**Hand-over after customer visit: bench bath, heated and refrigerated**

The customer runs analytical laboratories. They need a refrigerated and heated circulating bath: samples stand in the open tank, or two hoses carry the liquid to a glass jacket and back. We expect 1,500 a year.

**Use**
- Water, glycol mix or silicone oil, −15 to 180 °C, held within ±0.1 K, also with the ports plugged.
- At least 5 L. A 100 × 100 mm rack goes straight down, with 100 mm immersed.
- A full bath of water from 20 to 80 °C in 20 minutes.
- In a 20 °C room, take 150 W out of a 20 °C bath and 100 W at −10 °C.
- Outside loop: 10 L/min open, 0.2 bar shut. Long return hoses must not leave the full back pressure on the glass.

**Place**
- Gap between instruments 240 mm wide, 500 mm deep, 650 mm high, handles included.
- Two people lift it dry: 28 kg at most.
- Whatever clogs with dust is cleaned from the front without tools.

**Connections, all at the rear**
- 1/4 NPT female ports, in and out.
- Mains 240 V, 50 Hz, 10 A socket, IEC 60320 C14 inlet.
- Nine-pin D connectors: male for an outside Pt100, female for RS-232.
- Dry nitrogen at 0.1 bar by 3.2 mm push-on hose.

**Safety**
- IEC 61010-1 and 61010-2-010. Overheating or low liquid must cut the heat without relying on software.

**Money**
- Works cost under £700.

**Our means**
We assemble and test laboratory equipment, with our own sheet-metal, machining, welding, refrigeration and electronics sections. Regular suppliers do castings, forgings, pressings, spinnings, extrusions, plastic and rubber mouldings, foam, tube work, springs, gears, printed boards, plating and paint, and we buy catalogue parts freely.

---

**What the bath has to do in watts and bar**

A full bath is 6 L of water. Heating it by 60 K takes 6 × 4.19 × 60 = 1,510 kJ, or 1,260 W over 20 minutes. I choose 1,600 W, which needs 15.7 minutes before losses. The heater's 6.7 A, 1.3 A for compressor and fan and 0.7 A for the pump make 8.7 A, so a 10 A socket is enough.

Shut-off pressure follows from impeller tip speed. A 53 mm impeller at 2,500 rpm runs at 6.9 m/s, and ½ρv² gives 0.24 bar in water.

I design for −20 to 200 °C, to have margin at both ends.

**Why the cold machinery goes underneath**

The insulated tank is 190 mm wide and its flange 350 mm long. The compressor shell measures 149 × 183 mm.
- Side by side they need 339 mm, against a gap of 240.
- End to end, even turned the short way, they need 499 mm, which leaves nothing for walls and handles within 500.
- Stacked, the unit is 563 mm high.

So the compressor, condenser and fan stand on the base pan, the tank hangs above them, and the controls sit over the rear half of the tank. The front half stays open for samples.

**A pump with no seal in hot oil**

A pump beside the tank would add its 61 mm motor to 190 mm and miss the gap. One below the tank needs a shaft seal in 180 °C oil above live parts. I put the motor in the head and reach down with a 12 mm stainless shaft. Only a V-ring against vapour is needed.

The shaft has no lower bearing to wear in the bath liquid, so the rotor gets at least 2.5 mm of radial room in the casing plates. A floating PTFE ring closes that gap where the pressure is.

There are two impellers. The lower one presses liquid to the outlet. The upper one draws the return out of a middle chamber into the tank, which takes back pressure off the glass. A slot in the pressure chamber sends a jet toward the open bath, so the liquid is stirred with the ports plugged.

A cast volute would need tooling and machining. The cost aim decides for four laser-cut plates and three rolled bands, stacked on studs. The shaft stands 7 mm off centre, so the round chamber still widens toward the outlet, from 3.5 to 17.5 mm beside the impeller. The impellers are moulded in PPS-GF40, both from one mould.

**Pump, heater and cold coil inside one another**

The casing is 90 mm across. The heater winds round it with 2.6 mm to spare, and the evaporator winds round the heater. All three occupy the rear of the tank. The heater's five turns are about 1.6 m of 6.7 mm tube, or 340 cm², so the load stays under 5 W/cm² in oil.

The evaporator is 8 mm stainless tube with about 2.4 m in its five turns, welded through the tank's rear wall.

**The tank and its two coats**

A folded tank would have welded seams under hot oil and sharp corners to wipe. At 1,500 a year a drawn tank pays for its tools: 304 sheet, 0.8 mm, 146 × 300 × 160 mm inside, with 28 mm corners. It hangs from ten studs under the deck, on a silicone sponge gasket whose squeeze is set by rings.

Closed-cell foam alone would lie against a wall at 180 °C, above its limit of about 150 °C. Felt alone would let in moist air and frost up. So 11 mm of glass felt goes inside and 9 mm of moulded foam outside. I estimate that with the bath at 200 °C the felt drops about 60 K, which leaves the foam near 140 °C; this is still to be tested. At its rim the foam touches the bare flange, and the heat there has yet to be worked out.

**A refrigeration circuit with nothing to adjust**

An expansion valve with a receiver would suit more bath temperatures. The cost aim decides for a capillary, 2.1 m of 0.7 mm bore, with a 6 cm³ R134a compressor. I estimate 225 W at 20 °C and 160 W at −10 °C, of which the pump's heat uses about 23 W. But the capillary is sized for 3.1 kg/h, with which R134a takes up only about 145 and 125 W.

The condenser has 47 aluminium fins of 38 × 200 mm, or 0.67 m² on both faces less the tubes' holes. The fan draws air through the front filter and fins and blows it over the compressor and out through slots 4 mm wide. Two thumb screws release the grille and filter.

The compressor rocks on rubber, so the suction and discharge lines have loops.

**What carries the weight**

Everything but the compressor, with 6 kg of water, is 23.4 kg or 230 N. Four 3 mm steel uprights carry the deck. The casing can therefore be two L-shaped wrappers that come off while the bath stays up. They hook under the base, so the handles lift the base and not just the sheet.

Stainless sheet is kept for the bath, its deck, and the pump with its mounting. The cabinet is powder-coated DC01, and the hidden frame is galvanised.

**Keeping the electronics cool and the heat honest**

The head stands on a 23 mm riser of PPS-GF40, which separates the chassis from the hot plate and holds an air tunnel from the rear toward the motor.

The limit thermostat and float switch are in series, and are meant to switch the coil of a relay that feeds the heater. The float comes to rest about 4 mm above the heater's top turn, so heat is cut while the coil is still covered. The thermostat's pocket stands 5.6 mm from the heater.

**Processes and bought parts**

- Apart from the tank and the fins, sheet parts are punched or laser-cut and folded or rolled, which needs no press tools at this volume.
- Riser, bezel, knob and impellers are injection moulded, with draft and even walls.
- Refrigerant and port tubes are CNC-bent, with straights between bends.
- Gaskets and filter are die-cut.
- Bought: compressor, fan, motor, heater, sensors, thermostat, drier, display, inlet, breaker, connectors and fasteners.

**Order of assembly**

1. Condenser, fan, compressor and uprights go on the base.
2. The coil is welded into the tank, which is bolted under the deck and insulated.
3. The deck goes on the uprights. The last joints are brazed, then the circuit is tested, evacuated, charged and lagged.
4. The cabinet is wired and closed.
5. The head is built with its pump, heater and sensors, lowered onto its gasket and connected. The cover closes last.

**Check against the brief**

- Size: met, 216 × 437 × 563 mm over screw heads and handles, for 240 × 500 × 650.
- Mass: met, 24.6 kg dry, for 28.
- Volume: met, 6 L of water, for 5. Oil is filled cold to 5 L, just the minimum, because it grows to about 5.9 L when hot.
- Rack: met. The knob overhangs the opening and leaves 111 mm front to back and 146 across, for 100 × 100. Even 5 L stands at least 116 mm deep, for 100.
- −15 to 180 °C and ±0.1 K: to be tested.
- Heating in 20 minutes: 15.7 calculated, to be tested.
- Cooling: not shown. I estimate about 200 W and 137 W after pump heat, for 150 and 100, but the capillary's flow gives only about 120 and 100, before gain through the walls. Its length must be recalculated; to be tested.
- 0.2 bar shut: 0.24 calculated in water, but about 0.20 in silicone oil at 180 °C, less what the jet takes. Oil needs a larger impeller; to be tested. 10 L/min and relief of the return: to be tested.
- Connections: met, with 1/4 NPT female ports, C14 inlet, male and female nine-pin D and a 3.2 mm purge tube, all at the rear.
- 10 A socket: met, 8.7 A running. The compressor's start is to be tested.
- Front cleaning without tools: met, by two thumb screws.
- Heat cut without software: not shown. Both switches are wired in series to the power board, but its relay isn't drawn, and that circuit must be settled before release. IEC 61010: missed, as an overfilled tank can spill hot oil; the rest is to be tested.
- Works cost: not costed, so the £700 stays open until the parts list is priced. The capillary, the stacked pump casing and the sparing use of stainless serve it.

Trade-offs I accept, except for the overflow, which must be added before release and isn't in the model yet:
- The hose adapters are brass, at a slightly higher price. Nylon ones would have to give way to metal above 90 °C, and whoever forgot that could be burnt by escaping oil.
- Without a receiver the charge, about 62 g, must be weighed closely and confirmed on the first unit.
- The tank has no overflow. Oil filled cold to 6 L would grow to 6 × 5.9 / 5 = 7.1 L and spill hot, as the tank holds less than 7 L. It needs an overflow pipe to a vessel at the rear. Still to be worked out are the pipe's mouth, as 6 L already stand about 12 mm below the rim, its way out through both coats, and a vessel for 1.1 L of hot oil in the 63 mm left behind the unit.
- The pump leaks a little into the bath through its running gaps.
- The port tubes yield at about 31 N·m, so the socket must be held while a fitting is tightened. It is a hexagon of 17 mm across flats, as a spanner couldn't grip a round one.
- Lifting off the head means disconnecting the cabinet's leads.

design.py (build123d, millimetres) builds the pieces and their assembly, and ends with product, the parts list, where each made piece names the folder of its shop programs. Its other words: bodies: what moves as one, the first standing still; joins: how the copies of a body hold; joints: a tree, each at 0 in the pose drawn; holds_by: the pair that keeps a setting, or hand, or load; stops: copies that meet at the end of a range; order: each copy with the way it comes from, and how far; show: about six seconds of the product at work; in_place: wound, tied or threaded where it sits; yearly: how many are made in a year; spec: the ratings, loads, sizes and flows of such a product; harnesses: wires and cables with their ends, holds and runs, cut to length; fills: oil, gas, sand, potting or vacuum in a vessel, not drawn. Part 1 of 4:

FILE: design.py
"""Refrigerated and heated circulating bath, 6 L. Its rear faces -y, its controls +y."""
import math
from itertools import pairwise

from build123d import *


# Cabinet; its heights count from the base pan's underside
FOOT_H, FOOT_SEAT = 12, 3
FEET = [(x, y) for x in (-82, 82) for y in (-176, 176)]
CASE_X, CASE_Y, CASE_H, CASE_T = 103.3, 197.5, 403.7, 1.2  # half width, half depth, height, sheet
LIP, TUCK, TUCK_FROM = 18, 14, 22  # lip under the base, flange behind the other half
LIP_SCREWS = [(-90, y) for y in (-130, 0, 130)] + [(x, -184.5) for x in (-45, 45)]  # of one half
UPRIGHT_W, UPRIGHT_T, UPRIGHT_FOOT, UPRIGHT_SPAN, UPRIGHT_Z = 22, 3, (44, 16), 30, 10  # four uprights carry the bath
BASE_X, BASE_Y, BASE_RIM, BASE_T = CASE_X - CASE_T - UPRIGHT_T, CASE_Y - 2 * CASE_T - 0.2, 15, 1.5
SLOT_L, SLOT_W, SLOT_PITCH, SLOT_GROUPS, SLOT_COLUMNS = 64, 4, 8, 27, 76.5
VENT_Z, SIDE_VENT_Y = 128, -45
HANDLE_L, HANDLE_OUT, HANDLE_H, HANDLE_LEG, HANDLE_BAR, HANDLE_Z = 136, 21, 10, 11, 6, 339
HANDLE_SPAN, HANDLE_THREAD, BACKING, BACKING_T = HANDLE_L - HANDLE_LEG, 11, (170, 40), 3
INTAKE_W, INTAKE_H, INTAKE_Z, GRILLE_SPAN = 134, 188, 109, 156
GRILLE_SCREWS = [(x, INTAKE_Z) for x in (-GRILLE_SPAN / 2, GRILLE_SPAN / 2)]
CLINCH_M4, CLINCH_M3, STANDOFF_M4 = 5.4, 4.2, 7.1  # holes of self-clinching nuts and standoffs
CLEAR_M3, CLEAR_M4, CLEAR_M5, CLEAR_STUD = 3.4, 4.5, 5.5, 6.5
LOOSE_M3, LOOSE_M4 = 3.8, 5  # for screws whose holes lie across bends
TAP_ROOM, BEVEL = 2, 0.4  # drilled beyond a thread; chamfer of turned pieces
FLOOR_Z = FOOT_H + BASE_T

# Deck and tank
DECK_X, DECK_Y, DECK_Z, SKIRT, DECK_T = 105, 200, 418, 20, 1.5
DECK_SCREW_Y, DECK_SCREW_DOWN = 121, 11.5
NOTCH_W, NOTCH_H = 8, 14  # the wrappers slide up round the deck's screws
UPRIGHT_STUDS = [(s * UPRIGHT_SPAN / 2, FOOT_H + UPRIGHT_Z) for s in (-1, 1)]
MOUTH_L, MOUTH_Y = 138, 98  # the bath's opening
WELL_W, WELL_L, WELL_Y = 124, 130, -63  # the opening under the head
TANK_W, TANK_L, TANK_Y, TANK_CORNER, TANK_RIM = 146, 300, 15, 28, 5
TANK_H, TANK_T, TANK_HEEL, FLANGE_W, FLANGE_L, FLANGE_R = 160, 0.8, 15, 190, 350, 30
TANK_STUDS = [(x, y) for x in (-87, 87) for y in (-120, -30, 60, 150)] + [(0, -149), (0, 179)]
TANK_GASKET_T, TANK_GASKET_SET = 5, 3.5  # free and squeezed
LIMITER_D, LIMITER_BORE = 8, 5.7  # rings on the studs that set the gaskets' squeeze
TANK_Z = DECK_Z - DECK_T - TANK_GASKET_SET
LINER_T, JACKET_T, JACKET_L, JACKET_HEEL, LAG_DRAFT = 11, 9, FLANGE_L - 4, 25, 0.5  # insulation
NUT_POCKET, HARNESS_NOTCH = (9.4, 6.5), (12, 18)  # width and depth in the insulation
HARNESS, SLEEVE_D, SLEEVE_HOLE, SLEEVE_L = (53, -149), 10, 10.3, 40  # from head to cabinet

# Refrigeration
COIL_D, COIL_WALL, LINE_D, LINE_WALL, LINE_R, LAP = 8, 0.75, 6.35, 0.8, 13, 8  # lines are brazed into the coils' ends
COIL_BORE = COIL_D - 2 * COIL_WALL
SHROUD_X, SHROUD_Y, SHROUD_L, SHROUD_H = 66.5, 115, 78, 209
SHROUD_FEET = [(x, y) for x in (-77, 77) for y in (15, 32)]
FIN_T, FIN_PITCH, FINS, FIN_W, FIN_H, FIN_Y = 0.15, 2.8, 47, 38, 200, 51.5
ROWS, ROW_PITCH, HAIRPIN_END, HAIRPIN_L, RETURN_L = 8, 25, 74, 143, 2 * LAP
ROW_Z = [19 + k * ROW_PITCH for k in range(ROWS)]
ROW_Y = SHROUD_Y + FIN_Y
FAN_S, FAN_T, FAN_BORE, FAN_HUB, FAN_PITCH, FAN_Z = 120, 38, 115, 64, 105, 106
FILTER_T = 12
POT_W, POT_L, POT_H, POT_Y, POT_Z = 146, 180, 172, -55, FLOOR_Z + 14  # the compressor
MOUNTS = [(x, y) for x in (-62, 62) for y in (-85, 85)]
MOUNT_H, RELAY_S, RELAY_Z = 20, 56, POT_Z + 65
STUB_X, STUB_Y, STUB_Z = 16, -162, 402  # the evaporator's ends, welded through the tank's wall
DISCHARGE, SUCTION, CHARGE = (72, 15, 130), (-STUB_X, -166, 140), (-72, 15, 130)  # the compressor's sockets
SIDE_RUN, REAR_RUN, CHARGE_END = 87, -179, 80  # x and y of the lines beside and behind the compressor; y of the access valve
SUCTION_LOOP, DISCHARGE_LOOP = (-84, 60, 200), (-60, 56)  # left, right and z; left and y: the loops let the compressor rock
LAGGING_D, JACKET_REAR = 18, TANK_Y - JACKET_L / 2
FEED = Vector(60, REAR_RUN, SUCTION_LOOP[2] + LAGGING_D)  # where the capillary is brazed in, well away from the jacket
DRIER_D, DRIER_L, DRIER_Y, DRIER_Z = 19, 66, 35, FLOOR_Z + ROW_Z[0]
EVAP_X, EVAP_REAR, EVAP_FRONT, EVAP_Z, EVAP_PITCH, EVAP_TURNS, EVAP_R = 64, -118, 6, 268, 14, 5, 16
STAY_X, STAY_W, STAY_H = 35, 10, 87  # the evaporator's legs
CAP_D, CAP_WALL = 1.8, 0.55  # 2.1 m of this bore pass the 3.1 kg/h that the compressor draws at -24 C
CAP_X, CAP_Y, CAP_Z, CAP_COIL, CAP_PITCH, CAP_TURNS = 90, -DECK_SCREW_Y, 125, 45, 2.2, 6.5
TIE_T, TIE_EYE_T, COIL_TIE_REACH, DRIER_TIE_REACH, DRIER_STAND = 1.2, 1.8, 12.5, 17, 8  # reach: from a tie's eye to what it holds
COIL_STUDS = [(0, CAP_Z + s * (CAP_COIL + COIL_TIE_REACH)) for s in (-1, 1)]
DRIER_POST = (SIDE_RUN - DRIER_TIE_REACH, DRIER_Y + DRIER_L / 2)
BUSH = (LINE_D - 2 * LINE_WALL - 0.1, CAP_D + 0.1, LAP)  # outside, bore, length

# Mounting plate, riser and ports
PLATE_X, PLATE_REAR, PLATE_FRONT, PLATE_T, SHIELD_H = 96, -166, 14.5, 1.5, 22.5
PLATE_STUDS = [(x, y) for x in (-84, 84) for y in (-152, 0)]
HEAD_GASKET_T, HEAD_GASKET_SET = 2, 1.3  # free and squeezed
PLATE_Z = DECK_Z + HEAD_GASKET_SET
RISER_W, RISER_L, RISER_H, RISER_Y, RISER_Z = 152, 170, 23, -73.5, PLATE_Z + PLATE_T
RISER_REAR = RISER_Y - RISER_L / 2
RISER_WINDOW = (120, 106, -55)  # width, length, y
RISER_STUDS = [(x, y) for x in (-66, 66) for y in (-148.5, 1.5)]
TUNNEL_MOUTH, TUNNEL_END, TUNNEL_L = 52, 34, 42  # the motor's air intake
WALL, DRAFT = 2.5, 1  # mouldings
PORT_X, PORT_Y, PORT_Z = 41, -199, 434.5
SOCKET_FLATS, SOCKET_L, SOCKET_SEAT = 17, 27, 6
NPT_D, NPT_PITCH, NPT_DRILL, NPT_L = 13.7, 1.411, 11.1, 11  # 1/4 NPT, drawn without its taper
PIPE_D, PIPE_WALL, PIPE_R = 12.7, 1.5, 19  # bears 30 Nm on a fitting
SADDLE_Y = RISER_REAR + 5.5  # props under the port tubes
PURGE_D, PURGE_WALL, PURGE_R, PURGE_END, PURGE = 3.2, 0.5, 7, -181, (-57, -122)

# Pressure and suction pump, heater and sensors
CASING_Y, SHAFT_OFF, CONDUIT_X, CONDUIT_OFF = -56, 7, 9, -28  # the shaft runs off centre, so that the chambers widen toward the tubes
SHAFT_Y, CONDUIT_Y = CASING_Y + SHAFT_OFF, CASING_Y + CONDUIT_OFF
CASING_D, CASING_T, EYE_D, RUNNING_GAP = 90, 1.5, 24, 2.5
BAND_R, BAND_T, BAND_H, TAB_ARC, TAB_H, TABS_BELOW, TABS_ABOVE = 37, 0.8, 14, 8, 1.3, 0, 60
WINDOW_ARC, WINDOW_H, JET_AT, JET_ARC, JET_H = 30, 6, 110, 9, 4  # the jet sends 5 L/min toward the bath's opening, with the ports open or plugged
POST_D, POST_L, POST_CIRCLE, POST_THREAD, POST_STUD_IN = 8, 97, 41, 10, 7
POSTS = [(POST_CIRCLE * math.cos(math.radians(a)), POST_CIRCLE * math.sin(math.radians(a))) for a in (90, 210, 330)]
TIER = BAND_H + CASING_T
TIER_Z = [PLATE_Z - POST_L - CASING_T - k * TIER for k in range(4)]  # the casing plates, from the top
IMPELLER_D, IMPELLER_H, IMPELLER_T, HUB_D, VANES = 53, 9.5, 2, 12, 6  # about 0.24 bar shut or 15 L/min open at 2500 rpm
IMPELLER_Z = [z - RUNNING_GAP - IMPELLER_H for z in TIER_Z[::2]]
SHAFT_D, SHAFT_L, SEAT_D, SEAT_L, SEAT_FLAT, TIP_D, TIP_L, RELIEF_D, RELIEF_L = 12, 120, 8, 40, 3, 6, 11, 4.5, 2
SHAFT_Z, SET_SCREWS = IMPELLER_Z[0] + IMPELLER_H, [SHAFT_L - 4, SHAFT_L - 10]
SPINDLE_D, SPINDLE_L, SPINDLE_FLAT, SPINDLE_SEAT = 6, 46, 2.5, 24  # the spindle bottoms in the shaft, which sets the impellers' height
SPINDLE_BORE, SPINDLE_DRILL, SPINDLE_REAMED = SPINDLE_D + 0.02, SPINDLE_D - 0.2, SPINDLE_SEAT - 0.6
SPACER_D, SPACER_BORE, SPACER_L = 11, 8.2, 2 * TIER - IMPELLER_H
NECK_RING = (24, SPACER_D + 0.4, 1)  # outside, bore, thickness
MOTOR_STACK, MOTOR_SPACER, MOTOR_FEET = 45, 15, [(x, y) for x in (-24, 24) for y in (-33, 15)]
HEATER_D, HEATER_COIL, HEATER_DROP, HEATER_PITCH, HEATER_TURNS, HEATER_TOP = 6.7, 51, 130, 9, 5, 50  # 4.5 W/cm2
HEATER_LEGS = [(-HEATER_COIL, -91), (-HEATER_COIL, -41)]
PROBE, BULB, FLOAT = SENSORS = [(-50, -12), (51, -17), (44, -95)]
FLOAT_DROP, FLOAT_H, FLOAT_LIFT, GLAND_L = 80, 24, 8, 9
PHIAL_D, PHIAL_L, PHIAL_DROP = 5, 65, 124

# Head; its heights count from the chassis' underside
HEAD_X, HEAD_REAR, HEAD_FRONT, HEAD_H, HEAD_Z, LEAN = 89, -166, 22, 119, RISER_Z + RISER_H, 3.5
COVER_T, COVER_DROP, CHASSIS_X, CHASSIS_T = 1, 1.8, 87, 1.5
GRID, GRID_L, GRID_W, GRID_PITCH, GRID_Y, GRID_Z = (9, 5), 12.7, 3.2, (15.9, 6.35), -79, (23, 96)
TOP_SCREW, LOW_SCREW, EAR_H = (79.5, 110), (82.5, 18), 9
CATCH_Y, CATCH_L = 9, 7  # the cover's sides are spread by hand and spring over these lugs
BREAKER, MAINS_INLET, D_PLUG, D_SOCKET = (63, 79), (60.5, 39), (13, 89), (13, 68)
JACK_SPAN = 25  # nine-pin D, IEC 60807-3
MALE_D, FEMALE_D = [(18.8, 9.2), (17.8, 8.4)], [(17.2, 7.9), (16.2, 7.1)]  # the shells' outside and inside, before rounding: 16.3 x 7.9 enters 16.9 x 8.4
BACK = Plane((0, HEAD_REAR, 0), (1, 0, 0), (0, -1, 0))
FACE = Plane((0, HEAD_FRONT, 0), (-1, 0, 0), (0, math.cos(math.radians(LEAN)), math.sin(math.radians(LEAN))))

# Controls, as seen from the front
BEZEL_W, BEZEL_H, BEZEL_D, BEZEL_MID, OVERLAY_T = 174, 108, 15, 62, 0.5
BEZEL_SCREWS = [(x, BEZEL_MID + y) for x in (-78, 78) for y in (-44, 44)]
KNOB, KNOB_D, KNOB_TOP, KNOB_H, KNOB_WALL, KNOB_GAP, FLUTES = (52, 82), 27, 25, 19, 2, 2.5, 12
RESET, RESET_OUT = (-50, 47.5), 24
LIMIT, LIMIT_SPAN = (RESET[0], 34), 28  # the safety thermostat's spindle
DISPLAY, DISPLAY_HOLES, DISPLAY_VIEW, KEYS = (-20, 81), (93, 55), (77, 25.2), (12, 32)
DISPLAY_SEAT = BEZEL_D - WALL - 7.9
PANE, PANE_T = (83, 31), 1  # the display's window

# Boards and their connectors
PCB_T = 1.6
CONTROL, CONTROL_SIZE, CONTROL_HOLES, CONTROL_STAND = (32, 62), (100, 80), (90, 70), 8
ENCODER = (CONTROL[0] - KNOB[0], KNOB[1] - CONTROL[1])
ENCODER_PINS, ENCODER_LUGS, ENCODER_H = [(-2.5, -7.5), (0, -7.5), (2.5, -7.5), (-2.5, 7), (2.5, 7)], 11.2, 6.5
CONTROL_PLUGS = {"link": (-27, -34), "probe": (-6, -34), "outside probe": (11.25, -34), "keys": (28, -34), "display": (30, 34), "serial": (12, 34)}
KEYS_TAIL, KEYS_SLOT = [(CONTROL[0] - CONTROL_PLUGS["keys"][0], y) for y in (KEYS[1], 15)]  # in bezel and chassis, in line with the flat tail's plug
POWER, POWER_SIZE, POWER_HOLES, POWER_STAND = (-21, -131), (126, 62), (116, 52), 12
POWER_PLUGS = {"mains": (38, 21), "pump": (18, 21), "cooling": (1, 21), "heater": (-38, 21), "link": (-14, -26), "limit": (22, -19), "float": (22, -26)}
TRIAC, TRIAC_PITCH, TRIAC_PINS, TRIAC_HOLE = (-45, 0), 5.475, 4.2, 20
SINK_W, SINK_D, SINK_H, SINK_WEB, SINK_FIN, SINK_FINS, SINK_THREAD, SINK_SCREWS = 28, 20, 80, 6, 1.6, 5, 8, [(-10, -3), (10, -3)]

# Wiring: earth studs, terminals, and what holds the leads
HEAD_EARTHS, BASE_EARTH = [(78, -127), (78, -72), (78, -92)], (-19, -180)  # in the head: for the supply, for motor and plate, for the cabinet
COVER_EARTH, PLATE_EARTH, DECK_EARTH, PANEL_EARTH, FAN_EARTH = (35, -134), (46, -55), (80, -180), (38, 105), (-54, 40)
TAB_W, TAB_T, TAB_L, TAB_KNEE = 6.3, 0.8, 8, Pos(6, 0) * Rot(0, -30, 0)  # tabs to IEC 61210; the cover's is angled
RING_T, BOND_WASHER_T, LOCK_WASHER_T = 0.8, 1.6, 0.5
RELAY_X, RELAY_D, RELAY_WALL, RELAY_TABS, RELAY_PITCH, RELAY_CORDS, RELAY_TIE = -76, 17, 1.5, (7, 18), 8, 24, -22  # the compressor's terminal box
FAN_TABS, FAN_TAB_PITCH, DISPLAY_SOCKET, DISPLAY_BACK = (-FAN_S / 2, 38, 15), 8, (-33, 19.5), 12.7
BRIDGE_L, BRIDGE_W, BRIDGE_H = 20, 4, 3.5  # for cable ties, lanced in the chassis
FLOAT_BRIDGE, PUMP_BRIDGE, CABINET_BRIDGE, LIMIT_BRIDGE = (16, -90), (63, -56), (HARNESS[0], -120), (-31, 81)
RAIL_X, RAIL_REAR, RAIL_FRONT, RAIL_W, RAIL_H, RAIL_T = -41, -124, -16, 12, 66, 1.5  # carries the signal leads over mains and heater
RAIL_LEG, RAIL_LEG_W, RAIL_FOOT = (RAIL_X + RAIL_W / 2 + 2 * RAIL_T, -90), 18, 30
RAIL_STUDS = [(RAIL_LEG[0] + x, RAIL_LEG[1]) for x in (12, 24)]
RAIL_TIES, FLOAT_TIE, RAIL_LEG_TIE, TIE_NOTCH = (-118, -62, -22), -108, 44, (4, 2)
CLIP_D, CLIP_W, CLIP_T, CLIP_REACH = 5, 10, 1.2, 10  # P-clips; reach: from the stud to the lead
BASE_CLIPS = {(24, -177): 90, (-62, -177): 90, (-73, 54): 180}  # stud, and the way to the lead

UP, DOWN = (Align.CENTER, Align.CENTER, Align.MIN), (Align.CENTER, Align.CENTER, Align.MAX)
CUT = Mode.SUBTRACT
SIDES = (-1, 1)


def moved(spots, x=0, y=0):
    return [(u + x, v + y) for u, v in spots]


def corners(span, about=(0, 0)):
    return moved([(i * span[0] / 2, j * span[1] / 2) for i in SIDES for j in SIDES], *about)


def wound(turn, pitch, count):
    """Corners of a coil: those of one turn, repeated, advancing by the vector pitch each turn."""
    return [tuple(Vector(turn[k % 4]) + Vector(pitch) * k / 4) for k in range(count)]


# Tubes: corners of the centre line, bend radius, diameter, wall
EVAP_COIL = wound([(EVAP_X, EVAP_REAR, EVAP_Z), (-EVAP_X, EVAP_REAR, EVAP_Z), (-EVAP_X, EVAP_FRONT, EVAP_Z), (EVAP_X, EVAP_FRONT, EVAP_Z)], (0, 0, EVAP_PITCH), 4 * EVAP_TURNS + 1)
EVAPORATOR = ([(STUB_X, STUB_Y, STUB_Z), (STUB_X, EVAP_REAR, STUB_Z), (EVAP_X, EVAP_REAR, STUB_Z), (EVAP_X, EVAP_FRONT + 6, STUB_Z), (EVAP_X, EVAP_FRONT + 6, EVAP_Z), *EVAP_COIL,
               (-STUB_X, EVAP_REAR, EVAP_COIL[-1][2]), (-STUB_X, EVAP_REAR, STUB_Z), (-STUB_X, STUB_Y, STUB_Z)], EVAP_R, COIL_D, COIL_WALL)
CAP_LOOPS = wound([(CAP_X - CAP_TURNS * CAP_PITCH / 2, CAP_Y + i * CAP_COIL, CAP_Z + j * CAP_COIL) for i, j in ((1, -1), (-1, -1), (-1, 1), (1, 1))], (CAP_PITCH, 0, 0), round(4 * CAP_TURNS) + 1)
CAPILLARY = ([(SIDE_RUN, DRIER_Y + LAP, DRIER_Z), (SIDE_RUN, DRIER_Y - 25, DRIER_Z), *CAP_LOOPS, (CAP_LOOPS[-1][0], FEED.Y, FEED.Z), FEED - (25, 0)],
             [CAP_COIL - CAP_D] * (len(CAP_LOOPS) + 1) + [LINE_R], CAP_D, CAP_WALL)
FEED_BENDS = [(STUB_X, REAR_RUN, z) for z in (STUB_Z, FEED.Z)]
FEED_LINE = ([(STUB_X, STUB_Y + LAP, STUB_Z), *FEED_BENDS, FEED], LINE_R, LINE_D, LINE_WALL)
FEED_LAGGING = ([(STUB_X, JACKET_REAR, STUB_Z), *FEED_BENDS, FEED + (20, 0)], LINE_R, LAGGING_D, (LAGGING_D - LINE_D) / 2)
SUCTION_BENDS = [(x, REAR_RUN, z) for z, ends in ((STUB_Z, (-STUB_X, SUCTION_LOOP[0])), (SUCTION_LOOP[2], SUCTION_LOOP[:2]), (SUCTION[2], (SUCTION_LOOP[1], -STUB_X))) for x in ends]
SUCTION_LINE = ([(-STUB_X, STUB_Y + LAP, STUB_Z), *SUCTION_BENDS, Vector(SUCTION) + (0, LAP)], LINE_R, LINE_D, LINE_WALL)
SUCTION_LAGGING = ([(-STUB_X, JACKET_REAR, STUB_Z), *SUCTION_BENDS, Vector(SUCTION) + (0, 20)], LINE_R, LAGGING_D, (LAGGING_D - LINE_D) / 2)
DISCHARGE_LINE = ([(x, y, DISCHARGE[2]) for x, y in ((DISCHARGE[0] - LAP, DISCHARGE[1]), (SIDE_RUN, DISCHARGE[1]), (SIDE_RUN, DISCHARGE_LOOP[1]), DISCHARGE_LOOP)]
                  + [(x, y, FLOOR_Z + ROW_Z[-1]) for x, y in (DISCHARGE_LOOP, (SIDE_RUN, DISCHARGE_LOOP[1]), (SIDE_RUN, ROW_Y), (HAIRPIN_END - LAP, ROW_Y))], LINE_R, LINE_D, LINE_WALL)
LIQUID_LINE = ([(HAIRPIN_END - LAP - 3, ROW_Y, DRIER_Z), (SIDE_RUN, ROW_Y, DRIER_Z), (SIDE_RUN, DRIER_Y + DRIER_L - LAP, DRIER_Z)], LINE_R, LINE_D, LINE_WALL)
CHARGING_TUBE = ([(x, y, CHARGE[2]) for x, y in ((CHARGE[0] + LAP, CHARGE[1]), (-SIDE_RUN, CHARGE[1]), (-SIDE_RUN, CHARGE_END + LAP))], LINE_R, LINE_D, LINE_WALL)
INLET_TUBE, OUTLET_TUBE = [([(s * PORT_X, PORT_Y + SOCKET_L - SOCKET_SEAT, PORT_Z), (s * PORT_X, CONDUIT_Y - 40, PORT_Z), (s * CONDUIT_X, CONDUIT_Y, PORT_Z), (s * CONDUIT_X, CONDUIT_Y, z - 1)],
                            PIPE_R, PIPE_D, PIPE_WALL) for s, z in zip(SIDES, TIER_Z[1:3])]
PURGE_TUBE = ([(PURGE[0], PURGE_END, HEAD_Z - PURGE_D / 2), (*PURGE, HEAD_Z - PURGE_D / 2), (*PURGE, TANK_Z - 4)], PURGE_R, PURGE_D, PURGE_WALL)


def folded(t, *outside):
    """Section of bent sheet whose outside runs anticlockwise through these corners; the inner radius is t."""
    start, *ahead = map(Vector, outside)
    with BuildSketch() as section:
        with BuildLine():
            for corner, end in pairwise(ahead):
                back, on = (start - corner).normalized(), (end - corner).normalized()
                reach = 2 * t / math.tan(math.radians(back.get_angle(on) / 2))
                Line(start, corner + back * reach)
                start = corner + on * reach
                RadiusArc(corner + back * reach, start, -2 * t)
            Line(start, end)
            offset(amount=t, side=Side.LEFT)
        make_face()
    return section.sketch


def holes(plane, spots, d, depth):
    """Holes in the piece being built, from the plane inward."""
    with Locations(plane), Locations(*spots):
        Cylinder(d / 2, depth, align=DOWN, mode=CUT)


def hexagon(flats, height, z=0):
    with BuildPart() as prism:
        with BuildSketch(Plane.XY.offset(z)):
            RegularPolygon(flats / 2, 6, major_radius=False)
        extrude(amount=height)
    return prism.part


def tube(path, radius, d, wall=None):
    """A bent tube or rod that starts at the origin."""
    with BuildPart() as bent:
        with BuildLine() as centre:
            FilletPolyline(*[Vector(p) - Vector(path[0]) for p in path], radius=radius)
        with BuildSketch(Plane((0, 0, 0), z_dir=Vector(path[1]) - Vector(path[0]))):
            Circle(d / 2)
            if wall:
                Circle(d / 2 - wall, mode=CUT)
        sweep(path=centre.wire())
    return bent.part


def u_bend(leg, d, wall):
    with BuildPart() as bend:
        with BuildLine(Plane.XZ) as centre:
            Line((0, 0), (leg, 0))
            JernArc((leg, 0), (1, 0), ROW_PITCH / 2, 180)
            Line((leg, ROW_PITCH), (0, ROW_PITCH))
        with BuildSketch(Plane.YZ):
            Circle(d / 2)
            Circle(d / 2 - wall, mode=CUT)
        sweep(path=centre.line)
    return bend.part


def ring(d, bore, length):
    with BuildPart() as sleeve:
        Cylinder(d / 2, length, align=UP)
        Cylinder(bore / 2, length, align=UP, mode=CUT)
    return sleeve.part


def slab(length, width, t):
    with BuildPart() as board:
        Box(length, width, t, align=UP)
    return board.part


UNDER = Plane((0, 0, 0), (1, 0, 0), (0, 0, -1))
BASE_SCREWS = LIP_SCREWS + [(-x, -y) for x, y in LIP_SCREWS]


# Cabinet

def make_base_pan():
    with BuildPart() as pan:
        for plane, half, run in ((Plane.XZ, BASE_X, BASE_Y), (Plane.YZ, BASE_Y, BASE_X)):
            with BuildSketch(plane):
                add(folded(BASE_T, (-half, BASE_RIM), (-half, 0), (half, 0), (half, BASE_RIM)))
            extrude(amount=run - 2 * BASE_T, both=True)
        top = Plane.XY.offset(BASE_T)
        holes(top, FEET + BASE_SCREWS, CLINCH_M4, BASE_T)
        holes(top, [DRIER_POST], STANDOFF_M4, BASE_T)
        holes(top, moved(MOUNTS, y=POT_Y), 6, BASE_T)
        holes(top, moved(SHROUD_FEET, y=SHROUD_Y) + [BASE_EARTH, *BASE_CLIPS], 4, BASE_T)
        holes(Plane.YZ.offset(BASE_X), [spot for s in SIDES for spot in moved(UPRIGHT_STUDS, s * DECK_SCREW_Y, -FOOT_H)], CLEAR_M4, 2 * BASE_X)
    return pan.part


def make_upright():
    foot, face = FOOT_H + UPRIGHT_Z, Plane.XY.offset(UPRIGHT_T)
    with BuildPart() as upright:
        with BuildSketch() as blank:
            with Locations((0, foot)):
                Rectangle(*UPRIGHT_FOOT)
                Rectangle(UPRIGHT_W, DECK_Z - DECK_T - foot, align=(Align.CENTER, Align.MIN))
            fillet(blank.vertices(), 2)
        extrude(amount=UPRIGHT_T)
        holes(face, UPRIGHT_STUDS + COIL_STUDS, 4, UPRIGHT_T)
        holes(face, [(0, DECK_Z - DECK_SCREW_DOWN)], CLINCH_M4, UPRIGHT_T)
    return upright.part


def vents():
    with BuildSketch() as field:
        with GridLocations(SLOT_COLUMNS, SLOT_GROUPS, 2, 7), GridLocations(0, SLOT_PITCH, 1, 3):
            SlotOverall(SLOT_L, SLOT_W)
    return field.sketch


def wrapper(vent_y):
    """One side and one end."""
    # two halves, as the brake can't close so deep a U
    t, side, end = CASE_T, Plane((-CASE_X, 0, 0), (0, -1, 0), (-1, 0, 0)), Plane.XZ.offset(CASE_Y)
    with BuildPart() as half:
        with BuildSketch(Plane.XY.offset(t)):
            add(folded(t, (-CASE_X, CASE_Y - 3 * t), (-CASE_X, -CASE_Y), (CASE_X, -CASE_Y)))
        extrude(amount=CASE_H - t)
        with BuildSketch(Plane.XY.offset(TUCK_FROM)):
            add(folded(t, (TUCK - CASE_X, CASE_Y - t), (-CASE_X, CASE_Y - t), (-CASE_X, 0)))
        extrude(amount=CASE_H - TUCK_FROM)
        for plane, reach, run in ((Plane.XZ, CASE_X, CASE_Y), (Plane.YZ, CASE_Y, CASE_X)):
            with BuildSketch(plane):
                add(folded(t, (-reach, LIP), (-reach, -t), (LIP - reach, -t)))
            extrude(amount=run - 5 * t, both=True)
        with BuildSketch():  # the lips are mitred, and notched for the feet
            Rectangle(2 * CASE_X, 2 * CASE_Y)
            for place, run in ((Pos(0, -CASE_Y), CASE_X), (Pos(-CASE_X, 0) * Rot(0, 0, -90), CASE_Y)):
                with Locations(place):
                    Trapezoid(2 * (run - t), LIP, 45, align=(Align.CENTER, Align.MIN), mode=CUT)
            with Locations(*FEET):
                Rectangle(23, 23)
        extrude(amount=-t, mode=CUT)
        with BuildSketch(side):
            with Locations((-vent_y, VENT_Z)):
                add(vents())
            with Locations(*[(s * DECK_SCREW_Y, CASE_H) for s in SIDES]):
                Rectangle(NOTCH_W, 2 * NOTCH_H)
        extrude(amount=-t, mode=CUT)
        holes(Plane.XY, LIP_SCREWS, LOOSE_M4, t)
        holes(end, [(s * HANDLE_SPAN / 2, HANDLE_Z) for s in SIDES], CLEAR_M5, t)
    return half.part


def make_rear_wrapper():
    with BuildPart() as rear:
        add(wrapper(SIDE_VENT_Y))
        with BuildSketch(Plane.XZ.offset(CASE_Y)), Locations((0, VENT_Z)):
            add(vents())
        extrude(amount=-CASE_T, mode=CUT)
    return rear.part


def make_front_wrapper():
    end = Plane.XZ.offset(CASE_Y)
    with BuildPart() as front:
        add(wrapper(-SIDE_VENT_Y))
        with BuildSketch(end), Locations((0, INTAKE_Z)):
            Rectangle(INTAKE_W, INTAKE_H)
        extrude(amount=-CASE_T, mode=CUT)
        holes(end, GRILLE_SCREWS, CLINCH_M4, CASE_T)
    return front.part


def make_grille():
    with BuildPart() as grille:
        with BuildSketch():
            RectangleRounded(GRILLE_SPAN + 18, INTAKE_H + 14, 3)
            with GridLocations(SLOT_L + SLOT_W, SLOT_PITCH, 2, 23):
                SlotOverall(SLOT_L, SLOT_W, mode=CUT)
            with GridLocations(GRILLE_SPAN, 0, 2, 1):
                Circle(CLEAR_M4 / 2, mode=CUT)
        extrude(amount=CASE_T)
    return grille.part


def make_air_filter():
    return slab(2 * (SHROUD_X - CASE_T) - 1, INTAKE_H, FILTER_T)


def make_handle():
    feet = Plane((0, 0, HANDLE_H / 2), (1, 0, 0), (0, 1, 0))
    screws = [(s * HANDLE_SPAN / 2, 0) for s in SIDES]
    with BuildPart() as handle:
        with BuildSketch() as plan:
            Rectangle(HANDLE_L, HANDLE_OUT, align=(Align.CENTER, Align.MAX))
            Rectangle(HANDLE_L - 2 * HANDLE_LEG, HANDLE_OUT - HANDLE_BAR, align=(Align.CENTER, Align.MAX), mode=CUT)
            fillet(plan.vertices().group_by(Axis.Y)[1], 3.5)
            fillet(plan.vertices().group_by(Axis.Y)[0], 5)
        extrude(amount=HANDLE_H)
        holes(feet, screws, 5, HANDLE_THREAD)
        holes(feet, screws, 4.2, HANDLE_THREAD + TAP_ROOM)
    return handle.part


def make_handle_backing():  # spreads the handle's moment over the sheet
    with BuildPart() as backing:
        with BuildSketch():
            RectangleRounded(*BACKING, 3)
            with GridLocations(HANDLE_SPAN, 0, 2, 1):
                Circle(CLEAR_M5 / 2, mode=CUT)
        extrude(amount=BACKING_T)
    return backing.part


# Deck and tank

def make_deck():
    t = DECK_T
    with BuildPart() as deck:
        for plane, half, run, gap in ((Plane.XZ, DECK_X, DECK_Y, t + 0.2), (Plane.YZ, DECK_Y, DECK_X, 0.4)):
            with BuildSketch(plane):
                add(folded(t, (half, -SKIRT), (half, 0), (-half, 0), (-half, -SKIRT)))
            extrude(amount=run - 2 * t, both=True)
            with BuildSketch(plane), Locations(*[(s * (half - t / 2), -SKIRT) for s in SIDES]):  # the skirts run on to close the corners
                Rectangle(t, SKIRT - 2 * t, align=(Align.CENTER, Align.MIN))
            extrude(amount=run - gap, both=True)
        with BuildSketch():
            with Locations((0, MOUTH_Y)):
                RectangleRounded(TANK_W, MOUTH_L, 1.5)
            with Locations((0, WELL_Y)):
                RectangleRounded(WELL_W, WELL_L, 3)
        extrude(amount=-t, mode=CUT)
        holes(Plane.XY, [HARNESS], SLEEVE_HOLE, t)
        holes(Plane.YZ.offset(DECK_X), [(s * DECK_SCREW_Y, -DECK_SCREW_DOWN) for s in SIDES], LOOSE_M4, 2 * DECK_X)
    return deck.part


def tank_form(grow, rim):
    """The tank's inside, grown by a wall, under a plate that it meets with the rim's radius."""
    with BuildPart() as form:
        with BuildSketch(Plane.XY.offset(-grow)):
            RectangleRounded(TANK_W + 2 * grow, TANK_L + 2 * grow, TANK_CORNER + grow)
        extrude(amount=-TANK_H)
        fillet(form.edges().group_by(Axis.Z)[0], TANK_HEEL + grow)
        with Locations((0, 0, -grow)):
            Box(FLANGE_W + 80, FLANGE_L + 80, 30, align=UP)
        fillet(form.faces().filter_by(Plane.XY).sort_by(Axis.Z)[1].inner_wires()[0].edges(), rim)
    return form.part


def make_tank():
    with BuildPart() as tank:
        with BuildSketch():
            RectangleRounded(FLANGE_W, FLANGE_L, FLANGE_R)
        extrude(amount=-TANK_H - 10)
        add(tank_form(TANK_T, TANK_RIM - TANK_T), mode=Mode.INTERSECT)
        add(tank_form(0, TANK_RIM), mode=CUT)
        holes(Plane.XY, moved(TANK_STUDS, y=-TANK_Y), CLEAR_M4, TANK_T)
        holes(Plane.XY, moved([HARNESS], y=-TANK_Y), SLEEVE_HOLE, TANK_T)
        holes(Plane.XZ.offset(TANK_L / 2 + TANK_T), [(s * STUB_X, STUB_Z - TANK_Z) for s in SIDES], COIL_D + 0.2, TANK_T)
    return tank.part


def make_tank_gasket():
    with BuildPart() as gasket:
        with BuildSketch():
            RectangleRounded(FLANGE_W + 4, FLANGE_L, FLANGE_R)
            RectangleRounded(TANK_W, TANK_L + 4, 2, mode=CUT)
        extrude(amount=-TANK_GASKET_T)
        holes(Plane.XY, moved(TANK_STUDS, y=-TANK_Y), LIMITER_D + 0.5, TANK_GASKET_T)
        holes(Plane.XY, moved([HARNESS], y=-TANK_Y), SLEEVE_HOLE, TANK_GASKET_T)
    return gasket.part


def make_tank_limiter():
    return ring(LIMITER_D, LIMITER_BORE, TANK_GASKET_SET)


def make_head_limiter():
    return ring(LIMITER_D, LIMITER_BORE, HEAD_GASKET_SET)


def liner_form():
    """The jacket's inside; it hangs from the flange's underside."""
    grow = TANK_T + LINER_T + TANK_H * math.tan(math.radians(LAG_DRAFT))
    with BuildPart() as form:
        with BuildSketch():
            RectangleRounded(TANK_W + 2 * grow, TANK_L + 2 * grow, TANK_CORNER + grow)
        extrude(amount=-TANK_H - LINER_T, taper=LAG_DRAFT)
        fillet(form.edges().group_by(Axis.Z)[0], TANK_HEEL + LINER_T)
    return form.part


def jacket_form():
    with BuildPart() as form:
        with BuildSketch():
            RectangleRounded(FLANGE_W, JACKET_L, FLANGE_R)
        extrude(amount=-TANK_H - LINER_T - JACKET_T, taper=LAG_DRAFT)
        fillet(form.edges().group_by(Axis.Z)[0], JACKET_HEEL)
    return form.part


def lag_reliefs():
    """Room in the insulation's rim for the tank's nuts, the evaporator's ends and the harness."""
    rear = -JACKET_L / 2
    with BuildPart() as reliefs:
        with BuildSketch(), Locations(*moved(TANK_STUDS, y=-TANK_Y)):
            Circle(NUT_POCKET[0] / 2)
        extrude(amount=-NUT_POCKET[1], taper=DRAFT)
        with BuildSketch(), Locations(*[(s * STUB_X, rear) for s in SIDES]):
            Rectangle(COIL_D + 0.6, JACKET_L - TANK_L)
        extrude(amount=STUB_Z - COIL_D / 2 - TANK_Z + TANK_T, taper=DRAFT)
        with BuildSketch(), Locations((HARNESS[0], rear)):
            SlotCenterToCenter(2 * (HARNESS[1] - JACKET_REAR), HARNESS_NOTCH[0], rotation=90)
        extrude(amount=-HARNESS_NOTCH[1], taper=DRAFT)
    return reliefs.part


def make_tank_liner():  # a mat, wrapped round the tank; it keeps the jacket under 145 C round a bath at 200 C
    with BuildPart() as liner:
        add(liner_form())
        add(Pos(0, 0, TANK_T) * tank_form(TANK_T, TANK_RIM - TANK_T), mode=CUT)
        add(lag_reliefs(), mode=CUT)
    return liner.part


def make_tank_jacket():  # shuts room air off from liner and tank
    with BuildPart() as jacket:
        add(jacket_form())
        add(liner_form(), mode=CUT)
        add(lag_reliefs(), mode=CUT)
    return jacket.part


# Refrigeration

def make_shroud():
    """The condenser's end plates and the fan's plenum in one."""
    t = CASE_T
    with BuildPart() as shroud:
        with BuildSketch(Plane.XY.offset(2 * t)):
            add(folded(t, (-SHROUD_X, SHROUD_L), (-SHROUD_X, 0), (SHROUD_X, 0), (SHROUD_X, SHROUD_L)))
        extrude(amount=SHROUD_H - 4 * t)
        with BuildSketch(Plane.YZ):  # roof
            add(folded(t, (SHROUD_L, SHROUD_H), (0, SHROUD_H), (0, FAN_Z)))
        extrude(amount=SHROUD_X - 2 * t, both=True)
        with BuildSketch(Plane.XZ.offset(-SHROUD_FEET[0][1] + 9)):  # feet
            add(folded(t, (SHROUD_X - t, LIP), (SHROUD_X - t, 0), (SHROUD_X + LIP, 0)))
            mirror(about=Plane.YZ)
        extrude(amount=SHROUD_FEET[1][1] - SHROUD_FEET[0][1] + 18, dir=(0, 1, 0))
        holes(Plane.XY.offset(t), SHROUD_FEET, LOOSE_M4, t)
        holes(Plane.XZ, [(0, FAN_Z)], FAN_BORE - 1, t)
        holes(Plane.XZ, corners((FAN_PITCH, FAN_PITCH), (0, FAN_Z)), CLINCH_M4, t)
        holes(Plane.YZ.offset(SHROUD_X), [(FIN_Y, z) for z in ROW_Z], COIL_D, 2 * SHROUD_X)
    return shroud.part


def make_fin_pack():
    with BuildPart() as pack:
        with BuildSketch(*[Plane.XY.offset(k * FIN_PITCH) for k in range(FINS)]):
            Rectangle(FIN_W, FIN_H)
        extrude(amount=FIN_T)
        with GridLocations(0, ROW_PITCH, 1, ROWS):  # the collars, through which the hairpins are expanded
            Cylinder(COIL_D / 2 + FIN_T, (FINS - 1) * FIN_PITCH, align=UP)
            Cylinder(COIL_D / 2, FINS * FIN_PITCH, align=UP, mode=CUT)
    return pack.part


def make_hairpin():
    return u_bend(HAIRPIN_L, COIL_D, COIL_WALL)


def make_return_bend():
    return u_bend(RETURN_L, LINE_D, LINE_WALL)


def make_evaporator():
    return tube(*EVAPORATOR)


def make_evaporator_stay():
    return slab(STAY_W, STAY_H, PLATE_T)


def make_capillary():
    return tube(*CAPILLARY)


def make_capillary_bush():
    return ring(*BUSH)


def make_feed_line():
    return tube(*FEED_LINE)


def make_suction_line():
    return tube(*SUCTION_LINE)


def make_discharge_line():
    return tube(*DISCHARGE_LINE)


def make_liquid_line():
    return tube(*LIQUID_LINE)


def make_charging_tube():
    return tube(*CHARGING_TUBE)


# Mounting plate, riser and ports

def make_head_gasket():
    with BuildPart() as gasket:
        with BuildSketch():
            with Locations((0, PLATE_REAR)):
                RectangleRounded(2 * PLATE_X, PLATE_FRONT - 2 * PLATE_T - PLATE_REAR, 2, align=(Align.CENTER, Align.MIN))
            with Locations((0, WELL_Y)):
                RectangleRounded(WELL_W, WELL_L, 3, mode=CUT)
        extrude(amount=-HEAD_GASKET_T)
        holes(Plane.XY, PLATE_STUDS, LIMITER_D + 0.5, HEAD_GASKET_T)
        holes(Plane.XY, [HARNESS], SLEEVE_HOLE, HEAD_GASKET_T)
    return gasket.part


def make_mounting_plate():
    t, top = PLATE_T, Plane.XY.offset(PLATE_T)
    with BuildPart() as plate:
        with BuildSketch(Plane.YZ):  # the front turns up as a steam shield
            add(folded(t, (PLATE_REAR, 0), (PLATE_FRONT, 0), (PLATE_FRONT, SHIELD_H)))
        extrude(amount=PLATE_X, both=True)
        chamfer(plate.edges().filter_by(Axis.Y).group_by(Axis.Z)[-1], 13)
        fillet(plate.edges().filter_by(Axis.Z).group_by(Axis.Y)[0], 2)
        holes(top, PLATE_STUDS + moved(POSTS, y=CASING_Y), CLEAR_M4, t)
        holes(top, [(s * (CONDUIT_X + 0.4), CONDUIT_Y - 0.45) for s in SIDES], PIPE_D + 1.3, t)  # the tubes pass in the ends of their bends
        holes(top, [(0, SHAFT_Y)], SHAFT_D + 3, t)
        holes(top, HEATER_LEGS, 10.3, t)
        holes(top, SENSORS, 8.3, t)
        holes(top, [PURGE], PURGE_D + 0.2, t)
        holes(top, [HARNESS], SLEEVE_HOLE, t)
    return plate.part


def tunnel(grow):
    """Plan of the air tunnel, grown by a wall."""
    with BuildSketch() as plan:
        Polygon(*[(s * (w / 2 + grow), y) for s, w, y in ((-1, TUNNEL_MOUTH, RISER_REAR - 1), (1, TUNNEL_MOUTH, RISER_REAR - 1),
                  (1, TUNNEL_END, RISER_REAR + TUNNEL_L + grow), (-1, TUNNEL_END, RISER_REAR + TUNNEL_L + grow))], align=None)
    return plan.sketch


def riser_room():
    """The hollow under the riser's top."""
    height = RISER_H - WALL
    with BuildPart() as room:
        with BuildSketch():
            with Locations((0, RISER_Y)):
                RectangleRounded(RISER_W - 2 * WALL, RISER_L - 2 * WALL, 1.5)
            add(tunnel(WALL - 0.4), mode=CUT)
        extrude(amount=height, taper=DRAFT)
        with BuildSketch(Plane.XZ.offset(1 - RISER_REAR)):  # notches over the port tubes
            with GridLocations(2 * PORT_X, 0, 2, 1):
                Trapezoid(PIPE_D + 1.5, height, 90 - DRAFT, align=(Align.CENTER, Align.MIN))
            fillet(vertices().group_by(Axis.Y)[-1], 4)
        extrude(amount=-WALL - 2)
        with Locations(*RISER_STUDS):
            Cone(5, 5.3, height, align=UP, mode=CUT)
            Cone(CLEAR_STUD / 2, CLEAR_STUD / 2 - 0.25, RISER_H, align=UP)
    return room.part


def make_riser():
    top = Plane.XY.offset(RISER_H)
    with BuildPart() as riser:
        with BuildSketch(), Locations((0, RISER_Y)):
            RectangleRounded(RISER_W, RISER_L, 3)
        extrude(amount=RISER_H, taper=DRAFT)
        add(riser_room(), mode=CUT)
        with BuildSketch(top):
            add(tunnel(0))
            with Locations((0, RISER_REAR + TUNNEL_L)), GridLocations(10.5, 0, 3, 1):  # slots that pass air but no finger
                Rectangle(7.5, 8)
        extrude(amount=WALL - RISER_H, taper=DRAFT, mode=CUT)
        with BuildSketch(top), Locations((0, RISER_WINDOW[2])):
            RectangleRounded(*RISER_WINDOW[:2], 6)
        extrude(amount=-WALL, mode=CUT)
        with BuildSketch(top), Locations((PURGE[0], RISER_REAR)):  # the purge tube's bed
            Rectangle(PURGE_D + 0.3, 2 * (PURGE[1] - RISER_REAR + PURGE_D))
        extrude(amount=-PURGE_D, taper=DRAFT, mode=CUT)
        holes(top, [HARNESS], SLEEVE_HOLE, WALL)
    return riser.part


def make_inlet_tube():
    return tube(*INLET_TUBE)


def make_outlet_tube():
    return tube(*OUTLET_TUBE)

def make_tube_saddle():
    with BuildPart() as saddle:
        with BuildSketch():
            Rectangle(PIPE_D, PORT_Z - RISER_Z - 4, align=(Align.CENTER, Align.MIN))
            with Locations((0, PORT_Z - RISER_Z)):
                Circle(PIPE_D / 2, mode=CUT)
        extrude(amount=PLATE_T)
    return saddle.part


def make_purge_tube():
    return tube(*PURGE_TUBE)


# Pump: the lower chamber presses, the middle one takes the return, the upper one draws it out into the tank

def casing_plate(eye, conduits, *tabs):
    with BuildPart() as plate:
        with BuildSketch():
            Circle(CASING_D / 2)
            for start in tabs:
                with PolarLocations(BAND_R + BAND_T / 2, 3, start):
                    Rectangle(BAND_T + 0.3, BAND_R * math.radians(TAB_ARC) + 0.5, mode=CUT)
            with Locations(*POSTS):
                Circle(4.2 / 2, mode=CUT)
            with Locations((0, SHAFT_OFF)):
                Circle(eye / 2, mode=CUT)
            for side in conduits:
                with Locations((side * CONDUIT_X, CONDUIT_OFF)):
                    Circle(PIPE_D / 2 + 0.3, mode=CUT)
        extrude(amount=CASING_T)
    return plate.part


def make_top_plate():
    return casing_plate(SHAFT_D + 2 * RUNNING_GAP, SIDES, TABS_ABOVE)


def make_suction_plate():
    return casing_plate(EYE_D, SIDES, TABS_BELOW, TABS_ABOVE)


def make_pressure_plate():
    return casing_plate(SPACER_D + 2 * RUNNING_GAP, [1], TABS_BELOW, TABS_ABOVE)


def make_bottom_plate():
    return casing_plate(EYE_D, [], TABS_BELOW)


def band_sector(z, height, arc):
    with BuildPart() as sector:
        with BuildSketch(Plane.XZ.rotated((0, 0, -arc / 2))), Locations((BAND_R, z)):
            Rectangle(BAND_T, height, align=Align.MIN)
        revolve(revolution_arc=arc)
    return sector.part


def make_band():
    below, above = band_sector(-TAB_H, TAB_H, TAB_ARC), band_sector(BAND_H, TAB_H, TAB_ARC)
    with BuildPart() as band:
        add(ring(2 * (BAND_R + BAND_T), 2 * BAND_R, BAND_H))
        with PolarLocations(0, 3, TABS_BELOW):
            add(below)
        with PolarLocations(0, 3, TABS_ABOVE):
            add(above)
    return band.part


def make_window_band():
    window = band_sector((BAND_H - WINDOW_H) / 2, WINDOW_H, WINDOW_ARC)
    with BuildPart() as band:
        add(make_band())
        with PolarLocations(0, 6, 30):
            add(window, mode=CUT)
    return band.part


def make_jet_band():
    jet = band_sector((BAND_H - JET_H) / 2, JET_H, JET_ARC)
    with BuildPart() as band:
        add(make_band())
        add(jet, rotation=(0, 0, JET_AT), mode=CUT)
    return band.part


def make_neck_ring():  # floats on the spacer; the pressure lays it against the plate above, where it shuts the running gap
    return ring(*NECK_RING)


def make_post():
    with BuildPart() as post:
        Cylinder(POST_D / 2, POST_L, align=DOWN)
        chamfer(post.edges().filter_by(GeomType.CIRCLE), BEVEL)
        for end in (Plane.XY, UNDER.offset(POST_L)):
            holes(end, [(0, 0)], 4, POST_THREAD)
            holes(end, [(0, 0)], 3.3, POST_THREAD + TAP_ROOM)
    return post.part


def make_impeller():
    vane_h = IMPELLER_H - IMPELLER_T
    with BuildPart() as impeller:
        with Locations((0, 0, vane_h)):
            Cylinder(IMPELLER_D / 2, IMPELLER_T, align=UP)
        Cone(HUB_D / 2, HUB_D / 2 + 0.15, vane_h, align=UP)
        with BuildSketch(Plane.XY.offset(vane_h)), PolarLocations(HUB_D / 2 - 1, VANES):
            Rectangle((IMPELLER_D - HUB_D) / 2 + 0.9, 1.6, align=(Align.MIN, Align.CENTER))
        extrude(amount=-vane_h, taper=DRAFT)
        with BuildSketch():
            Circle(SEAT_D / 2 + 0.08)
            split(bisect_by=Plane.YZ.offset(SEAT_FLAT + 0.08), keep=Keep.BOTTOM)
        extrude(amount=IMPELLER_H, mode=CUT)
    return impeller.part


def make_impeller_spacer():
    return ring(SPACER_D, SPACER_BORE, SPACER_L)


def make_pump_shaft():
    with BuildPart() as shaft:
        Cylinder(SHAFT_D / 2, SHAFT_L, align=UP)
        Cylinder(SEAT_D / 2, SEAT_L, align=DOWN)
        Cylinder(RELIEF_D / 2, SEAT_L + RELIEF_L, align=DOWN)
        with Locations((0, 0, -SEAT_L - RELIEF_L)):
            Cylinder(TIP_D / 2, TIP_L - RELIEF_L, align=DOWN)
        chamfer(shaft.edges().group_by(Axis.Z)[0], 2 * BEVEL)
        chamfer(shaft.edges().group_by(Axis.Z)[-1], BEVEL)
        with Locations((SEAT_FLAT, 0, 0)):  # the flat drives both impellers
            Box(SEAT_D, SEAT_D, SEAT_L, align=(Align.MIN, Align.CENTER, Align.MAX), mode=CUT)
        holes(Plane.XY.offset(SHAFT_L), [(0, 0)], SPINDLE_BORE, SPINDLE_REAMED)
        holes(Plane.XY.offset(SHAFT_L), [(0, 0)], SPINDLE_DRILL, SPINDLE_SEAT)
        holes(Plane.YZ.offset(SHAFT_D / 2), [(0, z) for z in SET_SCREWS], 3, SHAFT_D / 2)
    return shaft.part


# Head

def d_shell(width, height):
    with BuildSketch() as shell:
        Trapezoid(width, height, 80, rotation=180)
        fillet(shell.vertices(), 2.2)
    return shell.sketch


BRIDGES = {name: Pos(*spot, CHASSIS_T) * Rot(0, 0, turn) for name, spot, turn in (("float", FLOAT_BRIDGE, 0), ("pump", PUMP_BRIDGE, 90), ("cabinet", CABINET_BRIDGE, 90))}
BRIDGES["limit"] = FACE.location * Pos(*LIMIT_BRIDGE, -CHASSIS_T) * Rot(180, 0, 0)


def chassis_sheet():
    """The chassis, open where its bridges rise."""
    t, height, floor = CHASSIS_T, HEAD_H - COVER_T, Plane.XY.offset(CHASSIS_T)
    with BuildPart() as chassis:
        with BuildSketch(Plane.YZ):
            add(folded(t, (HEAD_REAR, height), (HEAD_REAR, 0), (HEAD_FRONT, 0), tuple(FACE.from_local_coords((0, height)))[1:]))
        extrude(amount=CHASSIS_X, both=True)
        with Locations((0, CATCH_Y)):
            Box(2 * (HEAD_X - 0.2), CATCH_L, t, align=UP)
        with BuildSketch(BACK):
            with Locations(BREAKER):
                Rectangle(22, 44)
            with Locations(MAINS_INLET):  # IEC 60320 C14
                Rectangle(27.5, 20)
            with Locations(D_PLUG, D_SOCKET):
                add(d_shell(20.5, 11))
                SlotOverall(34, 4.2)  # narrow, so that the jack screws clamp the panel
        extrude(amount=-t, mode=CUT)
        holes(BACK, [(s * TOP_SCREW[0], TOP_SCREW[1]) for s in SIDES], LOOSE_M3, t)
        holes(BACK, [(s * LOW_SCREW[0], LOW_SCREW[1]) for s in SIDES], CLINCH_M3, t)
        with BuildSketch(FACE):  # for the display's plug and the keys' tail
            with Locations((DISPLAY[0] - 20, DISPLAY[1] + 19)):
                Rectangle(44, 22)
            with Locations(KEYS_SLOT):
                SlotOverall(30, SLOT_W)
        extrude(amount=-t, mode=CUT)
        holes(FACE, BEZEL_SCREWS, CLEAR_M3, t)
        holes(FACE, corners(CONTROL_HOLES, CONTROL), CLINCH_M3, t)
        holes(FACE, [RESET] + [(LIMIT[0] + s * LIMIT_SPAN / 2, LIMIT[1]) for s in SIDES], CLEAR_M4, t)
        holes(FACE, [KNOB, LIMIT], SLEEVE_HOLE, t)
        with BuildSketch(floor), Locations((0, SHAFT_Y)), GridLocations(50, 7, 2, 5):  # the motor's air
            SlotOverall(30, SLOT_W)
        extrude(amount=-t, mode=CUT)
        holes(floor, RISER_STUDS + [(-v, SHAFT_Y - u) for u, v in MOTOR_FEET], CLEAR_M4, t)
        holes(floor, SENSORS + [(0, SHAFT_Y)], 12, t)
        holes(floor, HEATER_LEGS + [HARNESS], SLEEVE_HOLE, t)
        holes(floor, corners(POWER_HOLES, POWER), CLINCH_M3, t)
        holes(floor, HEAD_EARTHS, 4, t)
        holes(floor, RAIL_STUDS, 3, t)
        with Locations(*BRIDGES.values()):
            Box(BRIDGE_L, BRIDGE_W, t, align=DOWN, mode=CUT)
    return chassis.part


def make_chassis():
    half = BRIDGE_L / 2
    top = [(half, 0), (half - BRIDGE_H, BRIDGE_H), (BRIDGE_H - half, BRIDGE_H), (-half, 0)]
    with BuildPart() as chassis:
        add(chassis_sheet())
        with BuildSketch(*[Plane(place * Rot(90, 0, 0)) for place in BRIDGES.values()]):
            Polygon(*top, *moved(top[::-1], y=-CHASSIS_T), align=None)
        extrude(amount=BRIDGE_W / 2, both=True)
    return chassis.part


def make_wire_rail():
    t, (x, y), (notch_w, notch_deep) = RAIL_T, RAIL_LEG, TIE_NOTCH
    with BuildPart() as rail:
        with BuildSketch(Plane.XZ.offset(-y)):  # leg and foot
            add(folded(t, (x, RAIL_H / 2), (x, RAIL_H), (RAIL_X, RAIL_H)))
            add(folded(t, (x - t, RAIL_H / 2), (x - t, 0), (x + RAIL_FOOT, 0)))
        extrude(amount=RAIL_LEG_W / 2, both=True)
        with BuildSketch(Plane.XY.offset(RAIL_H)):  # shelf; notches keep the ties in place
            with Locations((RAIL_X, RAIL_REAR)):
                RectangleRounded(RAIL_W, RAIL_FRONT - RAIL_REAR, 2, align=(Align.CENTER, Align.MIN))
            with Locations(*[(RAIL_X + s * RAIL_W / 2, tie) for s in SIDES for tie in (*RAIL_TIES, FLOAT_TIE)]):
                Rectangle(2 * notch_deep, notch_w, mode=CUT)
        extrude(amount=-t)
        with BuildSketch(Plane.YZ.offset(x)), Locations(*[(y + s * RAIL_LEG_W / 2, RAIL_LEG_TIE) for s in SIDES]):
            Rectangle(2 * notch_deep, notch_w)
        extrude(amount=-t, mode=CUT)
        holes(Plane.XY.offset(t), RAIL_STUDS, CLEAR_M3, t)
    return rail.part
